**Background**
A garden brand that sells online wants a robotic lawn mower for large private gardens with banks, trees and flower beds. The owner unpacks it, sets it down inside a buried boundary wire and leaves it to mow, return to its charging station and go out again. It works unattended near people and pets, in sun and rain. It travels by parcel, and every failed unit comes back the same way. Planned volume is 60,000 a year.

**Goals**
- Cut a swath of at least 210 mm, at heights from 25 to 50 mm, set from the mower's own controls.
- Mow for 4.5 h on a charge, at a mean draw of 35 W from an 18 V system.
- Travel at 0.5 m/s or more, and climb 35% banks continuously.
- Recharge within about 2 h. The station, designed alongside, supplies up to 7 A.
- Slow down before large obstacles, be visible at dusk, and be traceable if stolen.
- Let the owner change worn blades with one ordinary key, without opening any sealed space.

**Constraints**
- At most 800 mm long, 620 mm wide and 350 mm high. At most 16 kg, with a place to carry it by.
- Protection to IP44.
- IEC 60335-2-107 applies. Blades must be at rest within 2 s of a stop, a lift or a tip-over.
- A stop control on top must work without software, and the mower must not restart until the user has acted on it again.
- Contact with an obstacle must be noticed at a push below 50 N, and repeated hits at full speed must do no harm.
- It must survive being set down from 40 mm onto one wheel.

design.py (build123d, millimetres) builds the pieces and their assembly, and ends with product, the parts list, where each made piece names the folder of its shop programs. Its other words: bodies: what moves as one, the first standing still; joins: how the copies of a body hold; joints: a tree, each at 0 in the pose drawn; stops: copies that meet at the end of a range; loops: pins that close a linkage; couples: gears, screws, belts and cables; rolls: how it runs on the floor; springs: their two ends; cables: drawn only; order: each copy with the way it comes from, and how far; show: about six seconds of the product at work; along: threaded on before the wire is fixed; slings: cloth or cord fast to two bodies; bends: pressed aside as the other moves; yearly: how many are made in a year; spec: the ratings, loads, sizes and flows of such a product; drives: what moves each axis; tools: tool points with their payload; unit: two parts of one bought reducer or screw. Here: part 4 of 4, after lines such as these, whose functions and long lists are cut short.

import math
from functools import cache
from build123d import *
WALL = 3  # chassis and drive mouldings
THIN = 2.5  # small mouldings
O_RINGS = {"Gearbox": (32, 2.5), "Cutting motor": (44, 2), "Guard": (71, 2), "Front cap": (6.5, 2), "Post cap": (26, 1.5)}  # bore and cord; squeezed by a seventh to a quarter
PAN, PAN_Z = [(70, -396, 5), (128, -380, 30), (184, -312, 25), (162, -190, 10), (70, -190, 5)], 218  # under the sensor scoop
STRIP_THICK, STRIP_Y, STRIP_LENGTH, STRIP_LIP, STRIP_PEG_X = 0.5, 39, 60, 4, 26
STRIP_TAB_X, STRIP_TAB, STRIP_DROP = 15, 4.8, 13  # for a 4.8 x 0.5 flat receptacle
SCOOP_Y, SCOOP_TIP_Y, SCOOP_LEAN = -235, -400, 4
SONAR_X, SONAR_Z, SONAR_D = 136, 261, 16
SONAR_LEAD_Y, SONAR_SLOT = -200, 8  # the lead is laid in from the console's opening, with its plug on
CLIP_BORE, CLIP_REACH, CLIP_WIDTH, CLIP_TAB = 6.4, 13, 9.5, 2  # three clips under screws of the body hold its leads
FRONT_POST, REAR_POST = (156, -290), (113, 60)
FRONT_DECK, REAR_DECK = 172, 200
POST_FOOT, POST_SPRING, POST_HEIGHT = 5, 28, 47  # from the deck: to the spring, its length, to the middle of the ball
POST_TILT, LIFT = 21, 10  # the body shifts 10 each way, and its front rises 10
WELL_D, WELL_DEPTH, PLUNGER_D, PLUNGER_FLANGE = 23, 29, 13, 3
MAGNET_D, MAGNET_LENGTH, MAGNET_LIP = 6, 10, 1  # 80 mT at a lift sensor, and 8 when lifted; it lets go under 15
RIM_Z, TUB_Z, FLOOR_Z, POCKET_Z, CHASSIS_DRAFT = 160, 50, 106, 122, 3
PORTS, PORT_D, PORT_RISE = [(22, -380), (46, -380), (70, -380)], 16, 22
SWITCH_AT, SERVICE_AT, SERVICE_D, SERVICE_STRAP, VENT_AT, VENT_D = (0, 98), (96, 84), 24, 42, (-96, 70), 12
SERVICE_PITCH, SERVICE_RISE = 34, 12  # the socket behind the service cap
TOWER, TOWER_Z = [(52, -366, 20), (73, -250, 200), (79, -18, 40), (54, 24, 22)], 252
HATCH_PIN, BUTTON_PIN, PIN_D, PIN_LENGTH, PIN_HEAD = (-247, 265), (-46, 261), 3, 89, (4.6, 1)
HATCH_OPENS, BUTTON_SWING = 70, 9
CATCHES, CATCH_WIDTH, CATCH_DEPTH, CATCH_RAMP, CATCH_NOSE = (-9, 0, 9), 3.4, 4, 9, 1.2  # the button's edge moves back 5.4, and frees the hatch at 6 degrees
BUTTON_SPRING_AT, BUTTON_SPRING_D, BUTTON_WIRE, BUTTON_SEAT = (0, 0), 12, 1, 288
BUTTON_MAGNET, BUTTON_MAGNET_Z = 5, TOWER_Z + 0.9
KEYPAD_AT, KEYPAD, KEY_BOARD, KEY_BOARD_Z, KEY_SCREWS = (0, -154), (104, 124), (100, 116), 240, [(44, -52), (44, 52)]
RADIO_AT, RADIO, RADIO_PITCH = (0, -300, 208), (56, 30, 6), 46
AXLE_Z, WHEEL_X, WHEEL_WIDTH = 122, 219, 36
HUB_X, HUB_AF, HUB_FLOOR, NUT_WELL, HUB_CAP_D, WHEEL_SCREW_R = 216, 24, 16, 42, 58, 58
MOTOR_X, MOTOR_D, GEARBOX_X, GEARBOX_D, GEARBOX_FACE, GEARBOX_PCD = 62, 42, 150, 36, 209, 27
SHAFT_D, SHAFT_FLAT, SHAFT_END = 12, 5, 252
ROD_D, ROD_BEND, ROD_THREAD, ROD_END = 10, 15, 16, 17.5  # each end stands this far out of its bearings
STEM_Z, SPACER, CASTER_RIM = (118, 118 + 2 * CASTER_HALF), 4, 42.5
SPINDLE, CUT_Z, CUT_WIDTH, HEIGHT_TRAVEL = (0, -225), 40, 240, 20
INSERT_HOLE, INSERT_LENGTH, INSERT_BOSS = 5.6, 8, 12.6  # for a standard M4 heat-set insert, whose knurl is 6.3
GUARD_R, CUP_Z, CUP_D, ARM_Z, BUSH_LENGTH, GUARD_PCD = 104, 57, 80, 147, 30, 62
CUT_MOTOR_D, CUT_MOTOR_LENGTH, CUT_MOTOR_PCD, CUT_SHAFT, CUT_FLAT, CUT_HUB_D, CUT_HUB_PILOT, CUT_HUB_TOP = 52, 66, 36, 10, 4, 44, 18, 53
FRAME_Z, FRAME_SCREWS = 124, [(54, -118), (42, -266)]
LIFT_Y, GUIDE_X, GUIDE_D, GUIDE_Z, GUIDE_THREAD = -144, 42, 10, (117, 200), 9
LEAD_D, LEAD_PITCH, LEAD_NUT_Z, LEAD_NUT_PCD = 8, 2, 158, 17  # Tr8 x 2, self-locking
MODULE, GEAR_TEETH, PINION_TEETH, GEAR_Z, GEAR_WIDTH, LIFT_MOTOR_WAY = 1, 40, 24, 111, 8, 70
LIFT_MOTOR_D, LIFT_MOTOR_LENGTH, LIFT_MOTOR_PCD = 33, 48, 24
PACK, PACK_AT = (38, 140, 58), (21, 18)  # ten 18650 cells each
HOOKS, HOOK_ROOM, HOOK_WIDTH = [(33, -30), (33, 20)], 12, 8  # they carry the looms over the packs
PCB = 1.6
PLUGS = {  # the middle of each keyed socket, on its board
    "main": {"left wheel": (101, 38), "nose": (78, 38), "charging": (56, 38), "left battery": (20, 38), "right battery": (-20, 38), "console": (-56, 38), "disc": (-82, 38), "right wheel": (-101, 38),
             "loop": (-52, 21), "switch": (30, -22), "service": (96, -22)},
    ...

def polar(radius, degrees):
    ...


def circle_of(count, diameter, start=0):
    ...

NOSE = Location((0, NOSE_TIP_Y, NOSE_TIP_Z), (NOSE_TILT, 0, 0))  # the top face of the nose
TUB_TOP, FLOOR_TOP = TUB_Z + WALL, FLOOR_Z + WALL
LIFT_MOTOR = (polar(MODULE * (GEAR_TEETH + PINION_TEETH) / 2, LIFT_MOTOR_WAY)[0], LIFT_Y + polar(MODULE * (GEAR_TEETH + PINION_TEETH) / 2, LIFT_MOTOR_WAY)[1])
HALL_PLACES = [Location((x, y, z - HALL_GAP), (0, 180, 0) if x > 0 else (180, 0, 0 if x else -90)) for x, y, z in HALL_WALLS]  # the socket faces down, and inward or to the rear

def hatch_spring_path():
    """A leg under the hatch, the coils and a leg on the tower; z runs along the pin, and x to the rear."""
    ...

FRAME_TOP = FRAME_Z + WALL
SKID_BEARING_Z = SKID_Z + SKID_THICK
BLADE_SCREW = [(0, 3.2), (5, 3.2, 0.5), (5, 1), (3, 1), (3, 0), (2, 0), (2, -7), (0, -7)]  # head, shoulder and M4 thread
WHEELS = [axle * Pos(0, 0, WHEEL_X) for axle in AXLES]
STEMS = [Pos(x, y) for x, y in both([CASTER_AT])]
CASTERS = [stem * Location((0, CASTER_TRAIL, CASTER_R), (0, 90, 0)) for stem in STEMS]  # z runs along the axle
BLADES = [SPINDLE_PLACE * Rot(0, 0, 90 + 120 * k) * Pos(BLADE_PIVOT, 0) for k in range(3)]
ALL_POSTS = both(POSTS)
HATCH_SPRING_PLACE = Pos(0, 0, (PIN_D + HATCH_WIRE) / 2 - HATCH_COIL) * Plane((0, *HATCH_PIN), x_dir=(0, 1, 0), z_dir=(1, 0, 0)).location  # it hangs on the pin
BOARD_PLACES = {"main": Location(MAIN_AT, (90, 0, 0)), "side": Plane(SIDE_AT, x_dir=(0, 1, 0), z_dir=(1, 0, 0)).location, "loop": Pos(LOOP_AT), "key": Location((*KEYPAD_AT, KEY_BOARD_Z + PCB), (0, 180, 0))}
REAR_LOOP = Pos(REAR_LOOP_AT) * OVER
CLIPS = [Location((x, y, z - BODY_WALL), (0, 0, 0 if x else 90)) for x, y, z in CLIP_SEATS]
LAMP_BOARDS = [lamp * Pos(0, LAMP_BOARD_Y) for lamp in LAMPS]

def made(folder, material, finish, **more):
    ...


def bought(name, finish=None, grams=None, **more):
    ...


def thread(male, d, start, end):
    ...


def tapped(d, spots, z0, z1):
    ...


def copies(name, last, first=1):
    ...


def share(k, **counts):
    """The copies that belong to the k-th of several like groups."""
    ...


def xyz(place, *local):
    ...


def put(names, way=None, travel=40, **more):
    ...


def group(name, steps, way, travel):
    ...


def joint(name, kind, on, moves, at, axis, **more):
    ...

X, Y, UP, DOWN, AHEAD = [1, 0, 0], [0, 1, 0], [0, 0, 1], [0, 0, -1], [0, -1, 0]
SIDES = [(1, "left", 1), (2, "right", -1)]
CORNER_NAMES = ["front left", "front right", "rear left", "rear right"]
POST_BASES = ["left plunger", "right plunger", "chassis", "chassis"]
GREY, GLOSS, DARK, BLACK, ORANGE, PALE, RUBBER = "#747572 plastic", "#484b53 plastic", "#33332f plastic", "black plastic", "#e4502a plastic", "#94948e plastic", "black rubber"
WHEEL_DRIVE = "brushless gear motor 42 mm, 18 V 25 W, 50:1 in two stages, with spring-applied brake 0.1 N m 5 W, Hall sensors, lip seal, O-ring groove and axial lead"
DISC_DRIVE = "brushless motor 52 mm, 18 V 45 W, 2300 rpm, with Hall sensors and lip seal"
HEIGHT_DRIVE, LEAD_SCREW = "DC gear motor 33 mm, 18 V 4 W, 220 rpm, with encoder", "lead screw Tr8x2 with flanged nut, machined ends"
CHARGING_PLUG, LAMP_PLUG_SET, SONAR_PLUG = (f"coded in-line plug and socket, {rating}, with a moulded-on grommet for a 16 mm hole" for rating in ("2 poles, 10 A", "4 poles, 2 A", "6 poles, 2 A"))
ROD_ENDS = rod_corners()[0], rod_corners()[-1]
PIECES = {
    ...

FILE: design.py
    "Motor cover": made("motor_cover", "PA6-GF30", BLACK),
    "Motor gasket": made("motor_gasket", "foam", RUBBER),
    "Wheel hub": made("wheel_hub", "sintered steel", "zinc steel"),
    "Wheel": made("wheel", "PP", PALE),
    "Tyre": made("tyre", "TPE", RUBBER),
    "Wheel back": made("wheel_back", "PP", ORANGE),
    "Hub cap": made("hub_cap", "PP", PALE),
    "Caster rod": made("caster_rod", "mild steel S235", "zinc steel", threads=[thread(True, ROD_D, end, end + Vector(way) * ROD_THREAD) for end, way in zip(ROD_ENDS, (DOWN, X))]),
    "Caster half": made("caster_half", "PP", DARK),
    "Caster tyre": made("caster_tyre", "TPE", RUBBER),
    "Bearing sleeve": made("bearing_sleeve", "mild steel S235", "steel"),
    "Caster collar": made("caster_collar", "cold-heading steel C10C", "zinc steel"),
    "Caster spacer": made("spacer", "sintered stainless steel", "stainless steel"),
    "Skid spacer": made("spacer", "sintered stainless steel", "stainless steel"),
    "Cutting frame": made("cutting_frame", "PA6-GF30", BLACK),
    "Carrier": made("carrier", "PA6-GF30", BLACK),
    "Guide rod": made("guide_rod", "stainless steel 303", "stainless steel"),
    "Bridge": made("bridge", "acetal (POM)", BLACK),
    "Height gear": made("lift_gear", "acetal (POM)", "white plastic"),
    "Height pinion": made("lift_pinion", "acetal (POM)", "white plastic"),
    "Guard": made("guard", "PP", BLACK),
    "Bellows": made("bellows", "rubber EPDM", RUBBER),
    "Disc hub": made("disc_hub", "sintered steel", "zinc steel"),
    "Cutting disc": made("cutting_disc", "PA6-GF30", BLACK),
    "Blade": made("blade", "steel C45", "steel"),
    "Blade screw": made("blade_screw", "bolt steel 23MnB4", "zinc steel", threads=[thread(True, 4, (0, 0, -0.7), (0, 0, BLADE_SCREW[-1][1]))]),  # its thread gets a locking patch
    "Skid holder": made("skid_holder", "PA6-GF30", BLACK),
    "Skid plate": made("skid_plate", "aluminium 5052-H32", "aluminium"),
    "Bearing cover": made("bearing_cover", "PP", BLACK),
    **{f"{name.capitalize()} board": made(f"{name}_board", "FR4", "green plastic") for name in PLUGS},  # the lamp boards, outside the sealed chassis, are lacquered too

    "Wheel motor": bought(WHEEL_DRIVE, "steel", 780, threads=tapped(4, circle_of(4, GEARBOX_PCD, 45), GEARBOX_FACE, GEARBOX_FACE - 9)),
    "Wheel motor shaft": bought(WHEEL_DRIVE, "steel", 70, threads=[thread(True, 8, (0, 0, WHEEL_X + HUB_FLOOR + WALL), (0, 0, SHAFT_END))]),
    "Cutting motor": bought(DISC_DRIVE, "aluminium", 330, threads=tapped(4, circle_of(4, CUT_MOTOR_PCD, 45), CUP_Z + WALL, CUP_Z + WALL + 9)),
    "Cutting rotor": bought(DISC_DRIVE, "steel", 190, threads=tapped(5, [(0, 0)], SKID_BEARING_Z + 0.3, SKID_BEARING_Z + 12)),
    "Height motor": bought(HEIGHT_DRIVE, "steel", 120, threads=tapped(3, circle_of(2, LIFT_MOTOR_PCD), 0, 7)),
    "Height motor shaft": bought(HEIGHT_DRIVE, "steel", 5),
    "Lead screw": bought(LEAD_SCREW, "stainless steel", 29),
    "Lead nut": bought(LEAD_SCREW, "brass", 12),
    "Battery": bought("lithium-ion pack 18 V 5.2 Ah, 5S2P 18650, with protection board and thermistor", "blue plastic", 650),
    "Keypad": bought("self-adhesive membrane keypad with flat tail", "dark grey plastic", 14),
    "Display glass": bought("cover glass 74 x 48 x 1 with adhesive border", "clear", 9, material="glass"),
    "Display": bought("monochrome graphic LCD 2.8 inch, 3.3 V", "grey plastic", 30),  # its five pins are left off
    "Radio module": bought("GNSS, cellular and Bluetooth module with antenna, 5 V 2 W", "green plastic", 25),
    "Ultrasonic sensor": bought("sealed ultrasonic sensor 16 mm, 40 kHz, 5 V, with its own driver", BLACK, 6),
    "Cord seal": bought("foam rubber cord 5 mm, EPDM", RUBBER, 16, material="foam"),  # cut from the reel, and laid with its ends pressed together
    **{name: piece for use, pair in (("", CHARGING_PLUG), ("lamp ", LAMP_PLUG_SET), ("sonar ", SONAR_PLUG))
       for name, piece in ((f"{use}grommet".capitalize(), bought(pair, RUBBER, 4, material="rubber EPDM")), (f"{use}loom socket".capitalize(), bought(pair, BLACK, 3)))},
    "Lead clip": bought("nylon P-clip 6.4 mm", BLACK, 1, material="PA6"),
    "Service socket": bought("keyed 4-pole flange socket with lead", BLACK, 5),
    "Vent": bought("snap-in membrane vent for a 12 mm hole", RUBBER, 2, material="TPE"),
    "Bellows clamp": bought("cable tie 4.8 x 370", BLACK, 2, material="PA6", flexible=True),
    "Post ferrule": bought("crimp ferrule, bore 17, collar 13, 9.5 long", "aluminium", 1.7),
    "Main switch": bought("snap-in rocker switch 21 x 15, sealed to IP65, 24 V 6 A", BLACK, 5),
    "Button magnet": bought(f"MAGNET {BUTTON_MAGNET}x{BUTTON_MAGNET}"),
    **{f"{use} seal": bought(f"ORING {bore}x{cord}") for use, (bore, cord) in O_RINGS.items()},
    "Blade insert": bought("heat-set brass insert M4, 8 long, knurl 6.3, for a 5.6 hole", "brass", 0.9, threads=tapped(4, [(0, 0)], 0, INSERT_LENGTH)),  # the knurl that melts into the boss is left off
    "Wheel washer": bought("large washer ISO 7093, 8.4 x 24 x 2", "zinc steel", 6),
    "Spindle washer": bought("ISO7089 M6"),
    "Side board washer": bought("ISO7089 M4"),
    "Wheel nut": bought("ISO7040 M8"),
    "Caster nut": bought("ISO7040 M10"),
    "Spindle screw": bought("ISO7380 M5x12"),
    "Disc screw": bought("ISO7380 M4x8"),
    "Height motor screw": bought("ISO7380 M3x8"),
    **{f"{use} magnet": bought(f"MAGNET {MAGNET_D}x{MAGNET_LENGTH}") for use in ("Lift", "Collision", "Hatch")},
    **{f"{use} bearing {part} ring": bought(f"sealed ball bearing {size}-2RS", "steel", grams * part_share) for use, size, grams in (("Caster", 6900, 10), ("Skid", 6900, 10), ("Thrust", 625, 5))
       for part, part_share in (("inner", 0.3), ("outer", 0.7))},  # balls and seals are left off

    **{f"{use} screw": bought(size) for size, uses in {  # every bought metric screw carries a locking patch
        "ISO7380 M4x10": ("Gearbox", "Guide rod", "Cutting motor"),
        "TAPPING 4.2x16": ("Chassis", "Frame"),
        "TAPPING 4.2x13": ("Holder", "Motor cover"),
        "TAPPING 3.5x13": ("Front cap", "Wheel back", "Guard", "Cover", "Nose cap", "Bridge"),
        "TAPPING 2.9x9.5": ("Service cap", "Service socket", "Side board", "Loop board", "Hall board", "Key board", "Radio", "Lead nut", "Skid", "Post cap", "Lamp")}.items() for use in uses},
}


def bearing(use, k):
    return [f"{use} bearing inner ring-{k}", f"{use} bearing outer ring-{k}"]


BODIES = {
    "chassis": ["Lower chassis-1"],
    **{f"{side} wheel": share(k, Wheel=1, Tyre=1, Wheel_motor_shaft=1, Wheel_hub=1, Wheel_back=1, Wheel_back_screw=3, Wheel_washer=1, Wheel_nut=1, Hub_cap=1) for k, side, _ in SIDES},
    **{f"{side} caster": share(k, Caster_rod=1) + [copy for pair in (k, k + 2) for copy in share(pair, Caster_bearing_inner_ring=2, Bearing_sleeve=1, Caster_collar=1, Caster_spacer=1, Caster_nut=1)] for k, side, _ in SIDES},
    **{f"{side} caster wheel": share(k, Caster_tyre=1, Caster_half=2) + share(k + 2, Caster_bearing_outer_ring=2) for k, side, _ in SIDES},
    "carrier": share(1, Carrier=1, Cutting_motor=1, Cutting_motor_screw=4, Cutting_motor_seal=1, Guard=1, Guard_screw=4, Guard_seal=1, Lead_nut=1, Lead_nut_screw=2, Bellows=1, Bellows_clamp=1),
    "lead screw": share(1, Lead_screw=1, Height_gear=1, Thrust_bearing_inner_ring=1),
    "pinion": share(1, Height_pinion=1, Height_motor_shaft=1),
    "disc": share(1, Cutting_disc=1, Cutting_rotor=1, Disc_hub=1, Disc_screw=3, Blade_insert=3, Blade_screw=3, Skid_spacer=1, Skid_bearing_inner_ring=1, Spindle_washer=1, Spindle_screw=1),
    **{f"blade {k}": [f"Blade-{k}"] for k in (1, 2, 3)},
    "skid plate": share(1, Skid_plate=1, Skid_holder=1, Skid_bearing_outer_ring=1, Bearing_cover=1, Skid_screw=3),
    "hatch": ["Hatch-1", "Hinge pin-1", "Hatch magnet-1"],
    "stop button": ["Stop button-1", "Button magnet-1", "Hinge pin-2"],
    **{f"{side} plunger": share(k, Plunger=1, Lift_magnet=1, Post_ferrule=1) for k, side, _ in SIDES},
    **{f"{corner} spring": [f"Post spring-{k}"] for k, corner in enumerate(CORNER_NAMES, 1)},
    **{f"{corner} post": [f"Post head-{k}", f"Post ferrule-{k + 4}"] for k, corner in enumerate(CORNER_NAMES, 1)},
    "body": share(1, Body=1, Top_cover=1, Cover_screw=8, Bumper=1, Nose_cap=1, Nose_cap_screw=2, Charging_strip=2, Lamp_board=2, Lamp_lens=2, Lamp_screw=4, Ultrasonic_sensor=2, Socket=4, Collision_magnet=2, Lead_clip=3),
}

JOINS = [
    *[[copy, "Lower chassis-1", "snap"] for copy in share(1, Main_switch=1, Vent=1, Service_cap=1, Grommet=1, Lamp_grommet=1, Sonar_grommet=1)],
    *[[copy, "Upper chassis-1", "press"] for copy in copies("Buffer", 4)],
    *[[copy, "Lower chassis-1", "press"] for copy in copies("Caster bearing outer ring", 4)],
    ["Hinge pin-1", "Hatch-1", "press"], ["Hinge pin-2", "Stop button-1", "press"],
    ["Keypad-1", "Upper chassis-1", "glue"], ["Display glass-1", "Upper chassis-1", "glue"], ["Display-1", "Key board-1", "solder"], ["Button magnet-1", "Stop button-1", "glue"],
    ["Hatch magnet-1", "Hatch-1", "glue"],
    *[pair for k in (1, 2) for pair in (
        [f"Tyre-{k}", f"Wheel-{k}", "overmould"], [f"Hub cap-{k}", f"Wheel-{k}", "snap"], [f"Caster collar-{k}", f"Caster rod-{k}", "weld"], [f"Caster collar-{k + 2}", f"Caster rod-{k}", "weld"],
        [*share(k, Caster_half=2), "weld"], [f"Caster tyre-{k}", f"Caster half-{2 * k}", "press"],
        [f"Caster bearing outer ring-{2 * k + 3}", f"Caster half-{2 * k - 1}", "press"], [f"Caster bearing outer ring-{2 * k + 4}", f"Caster half-{2 * k}", "press"],
        [f"Plunger-{k}", f"Lift magnet-{k}", "overmould"], [f"Post boot-{k}", f"Post cap-{k}", "press"], [f"Collision magnet-{k}", "Body-1", "glue"], [f"Ultrasonic sensor-{k}", "Top cover-1", "glue"])],
    *[pair for k, foot in enumerate(("Plunger-1", "Plunger-2", "Post foot-1", "Post foot-2"), 1) for pair in (
        [f"Socket-{k}", "Body-1", "snap"], [f"Post ferrule-{k + 4}", f"Post head-{k}", "crimp"], [f"Post ferrule-{k + 4}", f"Post spring-{k}", "crimp"],
        [f"Post ferrule-{k}", foot, "crimp"])],  # the lower ferrule is crimped to its spring as well
    ["Bumper-1", "Body-1", "snap"],
    ["Thrust bearing outer ring-1", "Cutting frame-1", "press"], ["Thrust bearing inner ring-1", "Lead screw-1", "press"],
    ["Height gear-1", "Lead screw-1", "press"], ["Height pinion-1", "Height motor shaft-1", "press"],
    ["Bellows clamp-1", "Bellows-1", "clamp"], ["Bellows clamp-2", "Bellows-1", "clamp"],
    ["Skid bearing outer ring-1", "Skid holder-1", "press"],
    *[[copy, "Cutting disc-1", "press"] for copy in copies("Blade insert", 3)],  # the knurled inserts are set hot
]

SETTLED = {"left lift": 0, "right lift": 0}
JOINTS = [
    *[entry for (_, side, _), wheel_at, stem, caster in zip(SIDES, WHEELS, STEMS, CASTERS) for entry in (
        joint(f"{side} wheel", "hinge", "chassis", f"{side} wheel", wheel_at.position, X),
        joint(f"{side} swivel", "hinge", "chassis", f"{side} caster", xyz(stem, 0, 0, sum(STEM_Z) / 2), UP),
        joint(f"{side} caster wheel", "hinge", f"{side} caster", f"{side} caster wheel", caster.position, X))],
    joint("height", "slide", "chassis", "carrier", (0, LIFT_Y, ARM_Z + BUSH_LENGTH / 2), UP, range=[-HEIGHT_TRAVEL, HEIGHT_TRAVEL]),
    joint("lead screw", "hinge", "chassis", "lead screw", (0, LIFT_Y, FRAME_Z), UP),
    joint("pinion", "hinge", "chassis", "pinion", (*LIFT_MOTOR, FRAME_Z), UP),
    joint("disc", "hinge", "carrier", "disc", (*SPINDLE, CUP_Z), UP),
    *[joint(f"blade {k}", "hinge", "disc", f"blade {k}", xyz(place, 0, 0, CUT_Z), UP) for k, place in enumerate(BLADES, 1)],
    joint("skid plate", "hinge", "disc", "skid plate", (*SPINDLE, SKID_BEARING_Z + 3), UP),
    joint("stop", "hinge", "chassis", "stop button", (0, *BUTTON_PIN), [-1, 0, 0], range=[0, BUTTON_SWING]),
    joint("hatch", "hinge", "chassis", "hatch", (0, *HATCH_PIN), X, range=[0, HATCH_OPENS], after={"stop": BUTTON_SWING}, holds_by=["Stop button-1", "Hatch-1"]),
    *[joint(f"{side} lift", "slide", "chassis", f"{side} plunger", post, UP, range=[0, LIFT]) for (_, side, _), post in zip(SIDES, ALL_POSTS)],
    *[joint(f"{corner} {way}", "hinge", on, moves, (x, y, z + POST_FOOT + POST_SPRING / 2), axis, range=[-POST_TILT, POST_TILT], flexes=f"Post spring-{k}", after=SETTLED)
      for k, (corner, base, (x, y, z)) in enumerate(zip(CORNER_NAMES, POST_BASES, ALL_POSTS), 1)
      for way, on, moves, axis in (("bump", base, f"{corner} spring", X), ("sway", f"{corner} spring", f"{corner} post", Y))],
    joint("float", "ball", "rear left post", "body", (*REAR_POST, REAR_DECK + POST_HEIGHT), UP, range={"tilt": [-POST_TILT, POST_TILT], "lean": [-POST_TILT, POST_TILT], "turn": [-2, 2]}, after=SETTLED),
]

STOPS = [{"joint": name, "at": at, "between": list(pair)} for name, at, *pair in (
    ("height", -HEIGHT_TRAVEL, "Carrier-1", "Cutting frame-1"), ("height", HEIGHT_TRAVEL, "Carrier-1", "Bridge-1"),
    ("stop", 0, "Stop button-1", "Upper chassis-1"), ("stop", BUTTON_SWING, "Stop button-1", "Upper chassis-1"),
    ("hatch", 0, "Hatch-1", "Upper chassis-1"), ("hatch", HATCH_OPENS, "Hatch-1", "Upper chassis-1"),
    *[(f"{side} lift", at, f"Plunger-{k}", other) for k, side, _ in SIDES for at, other in ((0, "Upper chassis-1"), (LIFT, f"Post cap-{k}"))])]

SPRINGS = [
    {"copy": "Hatch spring-1", "from": ["chassis", xyz(HATCH_SPRING_PLACE, hatch_spring_path()[-1] @ 1)], "to": ["hatch", xyz(HATCH_SPRING_PLACE, hatch_spring_path()[0] @ 0)]},
    {"copy": "Button spring-1", "from": ["chassis", [*BUTTON_SPRING_AT, TOWER_Z]], "to": ["stop button", [*BUTTON_SPRING_AT, BUTTON_SEAT]]},
    *[{"copy": f"Lift spring-{k}", "from": ["chassis", [x, y, z]], "to": [f"{side} plunger", [x, y, z - WELL_DEPTH + PLUNGER_FLANGE]]} for (k, side, _), (x, y, z) in zip(SIDES, ALL_POSTS)],
    *[{"copy": f"Post spring-{k}", "from": [base, [x, y, z + POST_FOOT]], "to": [f"{corner} post", [x, y, z + POST_FOOT + POST_SPRING]]}
      for k, (corner, base, (x, y, z)) in enumerate(zip(CORNER_NAMES, POST_BASES, ALL_POSTS), 1)],
]


def caster_steps(k):
    stem_low, stem_high, near, far, inward = 2 * k - 1, 2 * k, 2 * k + 3, 2 * k + 4, [-1, 0, 0]
    wheel = [put(f"Caster half-{2 * k - 1}"), put(f"Caster tyre-{k}", inward, 60), put(f"Caster half-{2 * k}", inward, 50),
             put(bearing("Caster", near), X), put(f"Bearing sleeve-{k + 2}", inward, 60), put(bearing("Caster", far), inward)]
    rod = [put(f"Caster rod-{k}"), put(f"Caster collar-{k}", UP, 90), put(f"Caster collar-{k + 2}", inward, 90),
           *group(f"caster wheel {k}", wheel, inward, 90), put(f"Caster spacer-{k + 2}", inward), put(f"Caster nut-{k + 2}", inward)]
    return [put(bearing("Caster", stem_low), DOWN), put(f"Bearing sleeve-{k}", UP, 60), put(bearing("Caster", stem_high), UP),
            *group(f"caster {k}", rod, DOWN, 140), put(f"Caster spacer-{k}", UP), put(f"Caster nut-{k}", UP)]


def motor_steps(k, out):
    unit = [put(share(k, Wheel_motor=1, Wheel_motor_shaft=1)), put(f"Gearbox seal-{k}", out, 80), put(f"Motor cover-{k}", out, 80), put(share(k, Gearbox_screw=4), out), put(f"Motor gasket-{k}", [-out[0], 0, 0], 140)]
    return [*group(f"wheel drive {k}", unit, out, 150), put(share(k, Motor_cover_screw=4), out)]


def post_steps(k):
    """Each post is crimped on the bench, and screwed on as one."""
    crimped = [put(f"Post ferrule-{k}", UP), put(f"Post spring-{k}", UP), put(f"Post head-{k}", UP), put(f"Post ferrule-{k + 4}", UP)]
    if k > 2:
        return group(f"post {k}", [put(f"Post foot-{k - 2}"), *crimped], UP, 40)
    plunger = [put(f"Lift magnet-{k}"), put(f"Plunger-{k}", UP), put(f"Lift spring-{k}", UP, 60), put(f"Post cap seal-{k}", UP, 50), put(f"Post cap-{k}", UP, 50)]  # magnet and plunger leave the mould as one
    return group(f"post {k}", [*plunger, *crimped, put(f"Post boot-{k}", UP, 60)], UP, 50)


def wheel_steps(k, out):
    inward = [-out[0], 0, 0]
    wheel = [put(f"Wheel-{k}"), put(f"Tyre-{k}", out, 50), put(f"Wheel back-{k}", inward), put(share(k, Wheel_back_screw=3), inward)]  # wheel and tyre leave the mould as one
    return [put(f"Wheel hub-{k}", out, 50), *group(f"wheel {k}", wheel, out, 60), put(f"Wheel washer-{k}", out), put(f"Wheel nut-{k}", out), put(f"Hub cap-{k}", out)]


CUTTING_UNIT = [
    put("Cutting frame-1"), put(bearing("Thrust", 1), UP), put(copies("Guide rod", 2), UP), put(copies("Guide rod screw", 2), DOWN),
    *group("carrier", [put("Carrier-1"), put("Cutting motor seal-1", UP, 150), put(["Cutting motor-1", "Cutting rotor-1"], UP, 150), put(copies("Cutting motor screw", 4), DOWN)], UP, 180),
    put(["Lead screw-1", "Lead nut-1"], UP, 100), put(copies("Lead nut screw", 2), UP, 60), put("Height gear-1", DOWN),
    put(["Height motor-1", "Height motor shaft-1"], UP, 100), put(copies("Height motor screw", 2), DOWN), put("Height pinion-1", DOWN),
    put("Bridge-1", UP), put(copies("Guide rod screw", 4, 3), UP), put(copies("Bridge screw", 2), UP),
]
UPPER_CHASSIS = [
    put("Upper chassis-1"), put([*share(1, Hall_board=4, Bump_board=2), "Loop board-2"], DOWN, 100), put(copies("Hall board screw", 12) + share(2, Loop_board_screw=2), DOWN, 100),
    *group("key board", [put("Key board-1"), put("Display-1", UP)], DOWN, 100), put(copies("Key board screw", 4), DOWN, 100),
    put("Radio module-1", DOWN, 70), put(copies("Radio screw", 2), DOWN, 70), put("Keypad-1", UP), put("Display glass-1", UP),
    put("Button spring-1", UP), *group("stop button", [put("Stop button-1"), put("Button magnet-1", DOWN)], UP, 50), put("Hinge pin-2", X, 140),
    put("Hatch spring-1", UP), {"group": "hatch", "steps": [put("Hatch-1"), put("Hatch magnet-1", DOWN)]}, put("@hatch", path=[[0, 0, 0.1], [0, -CATCH_DEPTH - 1, 0], [0, 0, 60]]), put("Hinge pin-1", X, 140),
    put(copies("Front cap seal", 4), UP), put("Front cap-1", UP, 60), put(copies("Front cap screw", 4), DOWN, 100),
]
BODY = [
    put("Body-1"), put(share(1, Socket=4, Collision_magnet=2), DOWN, 220), put("Bumper-1", AHEAD, 200),
    put(copies("Charging strip", 2), UP), put("Nose cap-1", UP), put("Lead clip-3", DOWN, 170), put(copies("Nose cap screw", 2), DOWN, 170),
    put(copies("Lamp board", 2), UP, 70), put(copies("Lamp lens", 2), UP, 70), put(copies("Lamp screw", 4), UP, 70),
    *group("top cover", [put("Top cover-1"), put(copies("Ultrasonic sensor", 2), path=[[0, 12, 0], [0, 0, -120]])], UP, 160), put(copies("Lead clip", 2), DOWN, 170), put(copies("Cover screw", 8), DOWN, 230),
]
ORDER = [
    put("Lower chassis-1"), put(share(1, Main_switch=1, Vent=1, Service_cap=1), DOWN, 70), put("Service cap screw-1", DOWN),
    put("Service socket-1", UP, 120), put(copies("Service socket screw", 2), UP, 120),
    *motor_steps(1, X), *motor_steps(2, [-1, 0, 0]),
    *group("cutting unit", CUTTING_UNIT, UP, 140), put(copies("Frame screw", 4), UP, 100),
    put(["Main board-1", "Side board-1", "Loop board-1"], UP, 110), put(copies("Side board washer", 2), UP), put(share(1, Side_board_screw=2, Loop_board_screw=2), UP, 60),
    put(copies("Battery", 2), UP, 120), put("Battery holder-1", UP, 80), put(copies("Holder screw", 4), UP, 90), put("Cord seal-1", UP),
    *group("upper chassis", UPPER_CHASSIS, UP, 140), put(copies("Chassis screw", 14), UP, 60),
    *[step for k in (1, 2, 3, 4) for step in post_steps(k)], put(copies("Post cap screw", 8), UP, 60), put(copies("Buffer", 4), UP),
    *caster_steps(1), *caster_steps(2), *wheel_steps(1, X), *wheel_steps(2, [-1, 0, 0]),
    put("Bellows-1", DOWN, 90), put("Guard seal-1", DOWN), put("Guard-1", DOWN, 60), put(copies("Guard screw", 4), DOWN), put(copies("Bellows clamp", 2), in_place="tied"),
    *group("cutting disc", [put("Cutting disc-1"), put(copies("Blade insert", 3), DOWN), put("Disc hub-1", UP), put(copies("Disc screw", 3), DOWN)], DOWN, 60),
    put("Skid spacer-1", DOWN), *group("skid holder", [put("Skid holder-1"), put(bearing("Skid", 1), DOWN)], DOWN, 50), put("Spindle washer-1", DOWN), put("Spindle screw-1", DOWN),
    put(copies("Blade", 3), DOWN), put(copies("Blade screw", 3), DOWN), put("Skid plate-1", DOWN), put("Bearing cover-1", DOWN), put(copies("Skid screw", 3), DOWN),
    *group("body", BODY, UP, 270), *[put([f"{use}grommet-1".capitalize(), f"{use}loom socket-1".capitalize()], DOWN, 70) for use in ("", "lamp ", "sonar ")],
]


def plug(board, name, rise=16):
    """The last stretch of a cable, square into its socket."""
    return [("chassis", xyz(BOARD_PLACES[board], *PLUGS[board][name], PCB + z)) for z in (rise, 0)]


def hall_lead(k):
    u, v = PLUGS["hall"]["out"]
    return [("chassis", xyz(HALL_PLACES[k], u + out, v, PCB + rise)) for out, rise in ((0, 1.5), (10, 2.5), (22, 2.5))]


def on(body, *points, side=1):
    return [(body, [side * x, y, z]) for x, y, z in points]


def port(k, offset=0):
    """The end of a body lead, from below into its grommet."""
    x, y = PORTS[k][0] + offset, PORTS[k][1]
    return on("chassis", (x, y - 70, FLOOR_Z + 12), (x, y - 48, FLOOR_Z - 9), (x, y - 16, FLOOR_Z - 19), (x, y - 4, FLOOR_Z - 14), (x, y, FLOOR_Z - 3))


def loom(k):
    """The same lead's start inside the chassis, with a bight that lets its socket be drawn out through the hole."""
    x, y = PORTS[k]
    z = FLOOR_Z + PORT_RISE
    return on("chassis", (x, y, z), (x, y + 3, z + 17), (x, y + 20, z + 28), (x + 2, y + 38, z + 14), (x + 5, y + 50, z - 6), (x + 12, y + 68, z - 10), (x + 20, y + 84, z + 4))


def clipped(k, offset, way=1):
    """Through one of the body's clips."""
    return [("body", xyz(CLIPS[k], way * u, CLIP_REACH + offset, -CLIP_BORE / 2 - 1.2)) for u in (9, 0, -9)]


def service_loop():
    """A turn of the interface cable over the batteries, so that the lid stands 250 up while its one plug is made."""
    return on("chassis", *[(polar(44, 180 - 45 * k)[0], polar(44, 180 - 45 * k)[1] - 8, 190 - 4 * k) for k in range(9)])


def hooked(side, across_by, up_by):
    """Through the battery holder's two hooks, toward the nose."""
    return on("chassis", *[(x - across_by, y, TUB_TOP + PACK[2] + THIN + up_by) for x, y in HOOKS[::-1]], side=side)


def cable(d, finish, *stretches):
    return {"d": d, "finish": finish + " rubber", "through": [list(point) for stretch in stretches for point in stretch]}


def wires(count, *stretches):
    """Single leads, side by side."""
    shift = lambda k: Vector(1, 1, 1) * 0.75 * (k - (count - 1) / 2)
    return [cable(1.3, colour, [(body, list(Vector(spot) + shift(k))) for stretch in stretches for body, spot in stretch]) for k, colour in enumerate(("red", "black", "yellow")[:count])]


# Supply rails
#   VBAT   18 V from two packs in parallel, each behind its own 10 A fuse; 2 A while mowing, 8.5 A at the motors' peak.
#   CHARGE 7 A from the station through the strips, a 10 A fuse, a MOSFET that is off unless the controller holds it on, two diodes and a shunt; the controller reads the strips' voltage, the current and both thermistors.
#   VSW    VBAT (or the station, if the packs are flat) behind a 1.5 A fuse and the main switch; it feeds the 5 V converters, so nothing runs or charges without it.
#   VMOT   VBAT behind a MOSFET that conducts only while the controller arms it and both the stop and the hatch sensor see their magnets; a broken signal lead stops the mower too.
#          A flip-flop in this circuit is cleared by the stop sensor and at switch-on, and set by the open hatch and for 1 s after it shuts; the supply stays off in that second.
#          So STOP stays in force, after a half press too, until the hatch has been opened and shut. The side board takes it through a 1.5 A fuse, and the headlights through 0.2 A more.
#   VCUT   VBAT behind a second MOSFET, with the same stop circuit and its own arming line, so the wheels drive and hold while the blades are braked.
#   +5V    step-down converter on the main board, 1.5 A: Hall sensors, key board, radio module, loop amplifiers. The side board has its own, and the ultrasonic sensors take that through 0.2 A.
#   +3V3   regulators on the main, side and key boards, 0.3 A in all: controllers, tilt sensor, display.
# Loads
#   Wheel motors    one DRV8313 each on the main board, 2.5 A peak, with Hall feedback; a relay each shorts the phases whenever VMOT is off; a brake each on VMOT, released at full voltage and held at half; 10-pole plugs, each lead too short for the other's socket
#   Cutting motor   DRV8313 on the main board, 2.5 A peak, with Hall feedback; a relay shorts its phases whenever VCUT is off; 8-pole plug, with a loop for the height travel
#   Height motor    DRV8871 on the side board, held to 0.3 A, which is 150 N; it finds its zero on the upper stop, and counts from there; 5-core cable
#   Headlights and ultrasonic sensors   side board, through the second and third grommet
#   Front boundary coils, main switch and service socket   main board
#   Stop, hatch, lift and collision sensors, rear boundary coils, keypad, display and radio module   key board, through the one 16-pole interface cable
CABLES = [
    *[entry for k, name, side in SIDES for entry in (
        cable(4, "red", on("chassis", (PACK_AT[0], 66, TUB_TOP + PACK[2]), (PACK_AT[0], 67, 128), (PACK_AT[0], 78, 145), side=side), plug("main", f"{name} battery")),
        cable(4, "blue", on("chassis", (MOTOR_X, 0, AXLE_Z + 10), (MOTOR_X - 9, 1, AXLE_Z + 13), (MOTOR_X - 13, 6, AXLE_Z + 24), (MOTOR_X - 4, 18, AXLE_Z + 34), (78, 44, 158), (98, 76, 152), side=side), plug("main", f"{name} wheel")),
        *wires(3, hall_lead(k + 3), on("chassis", (84, 8, 188), (62, -24, 190), (50, -80, 208), side=side), on("chassis", (32 + side * 6, -128, 218)), plug("key", "bump")),
        *wires(3, hall_lead(k - 1), on("chassis", (104, -284, 150), (72, -274, 161), (58, -258, 174), (53, -244, 206), side=side), on("chassis", (26 + side * 8, -222, 220)), plug("key", "lift")),
        cable(2.6, "red" if side > 0 else "black", [("body", xyz(NOSE, side * (STRIP_TAB_X + STRIP_THICK), STRIP_Y, z)) for z in (-STRIP_DROP, -24)], on("body", (side * 8 - 8, -478, 190)), clipped(2, side * 1.5, -1)[:2],
              on("body", (side * 1.5 - CLIP_REACH, -451, 199), (side * 1.5 - 8, -450, 182)), on("chassis", (side * 1.5 + 12, -456, 150)), port(0, side * 1.5)),
        cable(3, "black", [("body", xyz(LAMP_BOARDS[k - 1], *PLUGS["lamp"]["in"], z)) for z in (0, -10)], on("body", (146, -470, 143), (142, -458, 156), (134, -451, 176), side=side), clipped(k - 1, -1.5, side),
              on("body", (90, -454, 172), side=side), on("chassis", (side * 32 + 34, -460, 140)), port(1, side * 1.6)),
        cable(3, "black", on("body", (SONAR_X, SCOOP_Y + 14, SONAR_Z), (SONAR_X, SONAR_LEAD_Y - 7, SONAR_Z - 4), (SONAR_X, SONAR_LEAD_Y, PAN_Z + 18), (SONAR_X - 2, SONAR_LEAD_Y, PAN_Z - 6), (SONAR_X - 16, SONAR_LEAD_Y + 2, PAN_Z - 20), side=side),
              on("chassis", (98, -206, 188), (90, -240, 182), (92, -310, 180), (106, -385, 181), side=side), on("body", (130, -424, 183), (132, -441, 182), side=side), clipped(k - 1, 1.5, side),
              on("body", (90, -450, 176), side=side), on("chassis", (side * 40 + 40, -455, 148)), port(2, side * 1.6)))],
    cable(5, "red", loom(0), on("chassis", (64, -284, 152), (80, -250, 160), (84, -170, 160), (80, -110, 150), (54, -74, 138)), hooked(1, 9.5, 8)[::-1], on("chassis", (36, 52, 134)), plug("main", "charging")),
    cable(4, "black", loom(1), on("chassis", (88, -276, 142), (104, -244, 144)), plug("side", "lamp")),
    cable(4, "grey", loom(2), on("chassis", (100, -276, 128), (101, -256, 124)), plug("side", "sonar")),
    cable(6, "purple", plug("main", "nose")[::-1], on("chassis", (66, 70, 141), (39, 44, 124)), hooked(1, 3.6, 3.6), on("chassis", (50, -66, 127), (90, -102, 140), (106, -150, 146), (103, -175, 142)), plug("side", "main")),
    cable(4, "yellow", plug("main", "loop")[::-1], on("chassis", (-38, 56, 124)), hooked(-1, 8.5, 3.5), on("chassis", (-46, -68, 126), (-82, -110, 138), (-80, -270, 138), (-40, -350, 146), (-4, -386, 148)), plug("loop", "out")),
    cable(4, "yellow", [("chassis", xyz(REAR_LOOP, *PLUGS["loop"]["out"], PCB + z)) for z in (0, 12)], on("chassis", (-4, 70, 168), (-30, 56, 174), (-56, 10, 188), (-58, -50, 200), (-46, -110, 212)), plug("key", "loop")),
    cable(4, "white", on("carrier", (-13, SPINDLE[1], CUP_Z + WALL + CUT_MOTOR_LENGTH + 5), (-13, SPINDLE[1], 185)),
          on("chassis", (-22, -222, 208), (-46, -212, 210), (-58, -196, 186), (-70, -184, 162), (-78, -140, 152), (-72, -92, 146), (-46, -66, 134)), hooked(-1, 4, 7)[::-1], on("chassis", (-44, 48, 130), (-72, 74, 145)), plug("main", "disc")),
    cable(4, "black", on("chassis", (LIFT_MOTOR[0] + 10, LIFT_MOTOR[1], FRAME_TOP + LIFT_MOTOR_LENGTH), (24, -113, 187), (39, -108, 194), (54, -102, 183), (70, -104, 166), (90, -140, 154), (105, -186, 151)), plug("side", "height")),
    *wires(2, on("chassis", (*SWITCH_AT, TUB_Z + 17), (0, 97, 76), (6, 95, 85), (20, 93, 89)), plug("main", "switch", rise=12)),
    cable(3, "grey", on("chassis", (*SERVICE_AT, TUB_Z + SERVICE_RISE + 10), (SERVICE_AT[0], SERVICE_AT[1] + 2, 81)), plug("main", "service")),
    cable(6, "grey", plug("key", "main")[::-1], on("chassis", (-29, -92, 206), (-40, -55, 196)), service_loop(), on("chassis", (-48, 30, 153), (-55, 66, 150)), plug("main", "console")),
    *wires(3, hall_lead(2), on("chassis", (28, -86, 236), (24, -88, 222), (26, -98, 217)), plug("key", "stop")),
    *wires(3, hall_lead(3), on("chassis", (10, -50, 232), (14, -66, 216), (22, -100, 211)), plug("key", "hatch")),
    *wires(3, on("chassis", (0, RADIO_AT[1] + 12, RADIO_AT[2] - 1.5), (0, -274, 206), (0, -222, 212)), plug("key", "radio")),
    cable(0.3, "white", on("chassis", (0, -110, TOWER_Z), (0, -109, 247), (0, -98, 245), (0, -93, 241), (0, -96, 237), (0, -104, KEY_BOARD_Z))),
]

AT_REST = {"rear left bump": 0, "rear left sway": 0, "front left sway": 0, "left lift": 0}
product = {
    "name": "Robotic lawn mower",
    "yearly": 60000,
    "pieces": PIECES,
    "bodies": BODIES,
    "joins": JOINS,
    "joints": JOINTS,
    "stops": STOPS,
    "loops": [{"between": ["body", f"{corner} post"], "type": "ball", "at": [x, y, z + POST_HEIGHT], "axis": UP} for corner, (x, y, z) in zip(CORNER_NAMES, ALL_POSTS) if corner != "rear left"],
    "couples": [{"follows": "lead screw", "drive": "height", "ratio": -360 / LEAD_PITCH, "between": ["Lead screw-1", "Lead nut-1"], "unit": True},
                {"follows": "pinion", "drive": "lead screw", "ratio": -GEAR_TEETH / PINION_TEETH, "between": ["Height pinion-1", "Height gear-1"]}],
    "springs": SPRINGS,
    "slings": [["Bellows-1", "chassis", "carrier"], *[[f"Post boot-{k}", "chassis", f"front {side} post"] for k, side, _ in SIDES]],  # the rubber bellows and boots fold in their pleats, and are never taut
    "bends": [*[[copy, "Body-1"] for copy in copies("Buffer", 4)], *[[f"Post boot-{k}", f"Post spring-{k}"] for k in (1, 2)]],
    "rolls": {"along": AHEAD, "wheels": [entry for k, side, _ in SIDES for entry in ([f"{side} wheel", f"Tyre-{k}"], [f"{side} caster wheel", f"Caster tyre-{k}"])]},
    "drives": [*[{"joint": f"{side} wheel", "by": share(k, Wheel_motor=1, Wheel_motor_shaft=1), "rated": 3.5, "peak": 5, "speed": 300} for k, side, _ in SIDES],
               {"joint": "disc", "by": ["Cutting motor-1", "Cutting rotor-1"], "rated": 0.1, "peak": 0.16, "speed": 2300 * 6},
               {"joint": "height", "by": ["Height motor-1", "Height motor shaft-1"], "rated": 100, "peak": 150, "speed": 4}],
    "tools": [{"on": "Cutting disc-1", "at": [*SPINDLE, CUT_Z], "payload_kg": 0}],
    "cables": CABLES,
    "order": ORDER,
    "show": [{"light": True, "move": {"height": -HEIGHT_TRAVEL, "disc": -360, **AT_REST}, "seconds": 1},
             {"move": {"roll": 500, "disc": -2160, **AT_REST}, "seconds": 2, "steady": True},
             {"move": {"roll": 510, "disc": -2340, **AT_REST, "rear left bump": -18}, "seconds": 0.4},
             {"move": {"roll": 350, "disc": -2880, "height": HEIGHT_TRAVEL, "left swivel": 180, "right swivel": 180, **AT_REST}, "seconds": 1.4},
             {"move": {"stop": BUTTON_SWING, **AT_REST}, "seconds": 0.3},
             {"move": {"hatch": HATCH_OPENS, **AT_REST}, "seconds": 1},
             {"move": {"stop": 0, **AT_REST}, "seconds": 0.3}],
    "spec": {"size": [720, 560, 310], "grams": 13900, "volts": 18, "watts": 35, "ip": 44, "run_hours": 4.5},
}
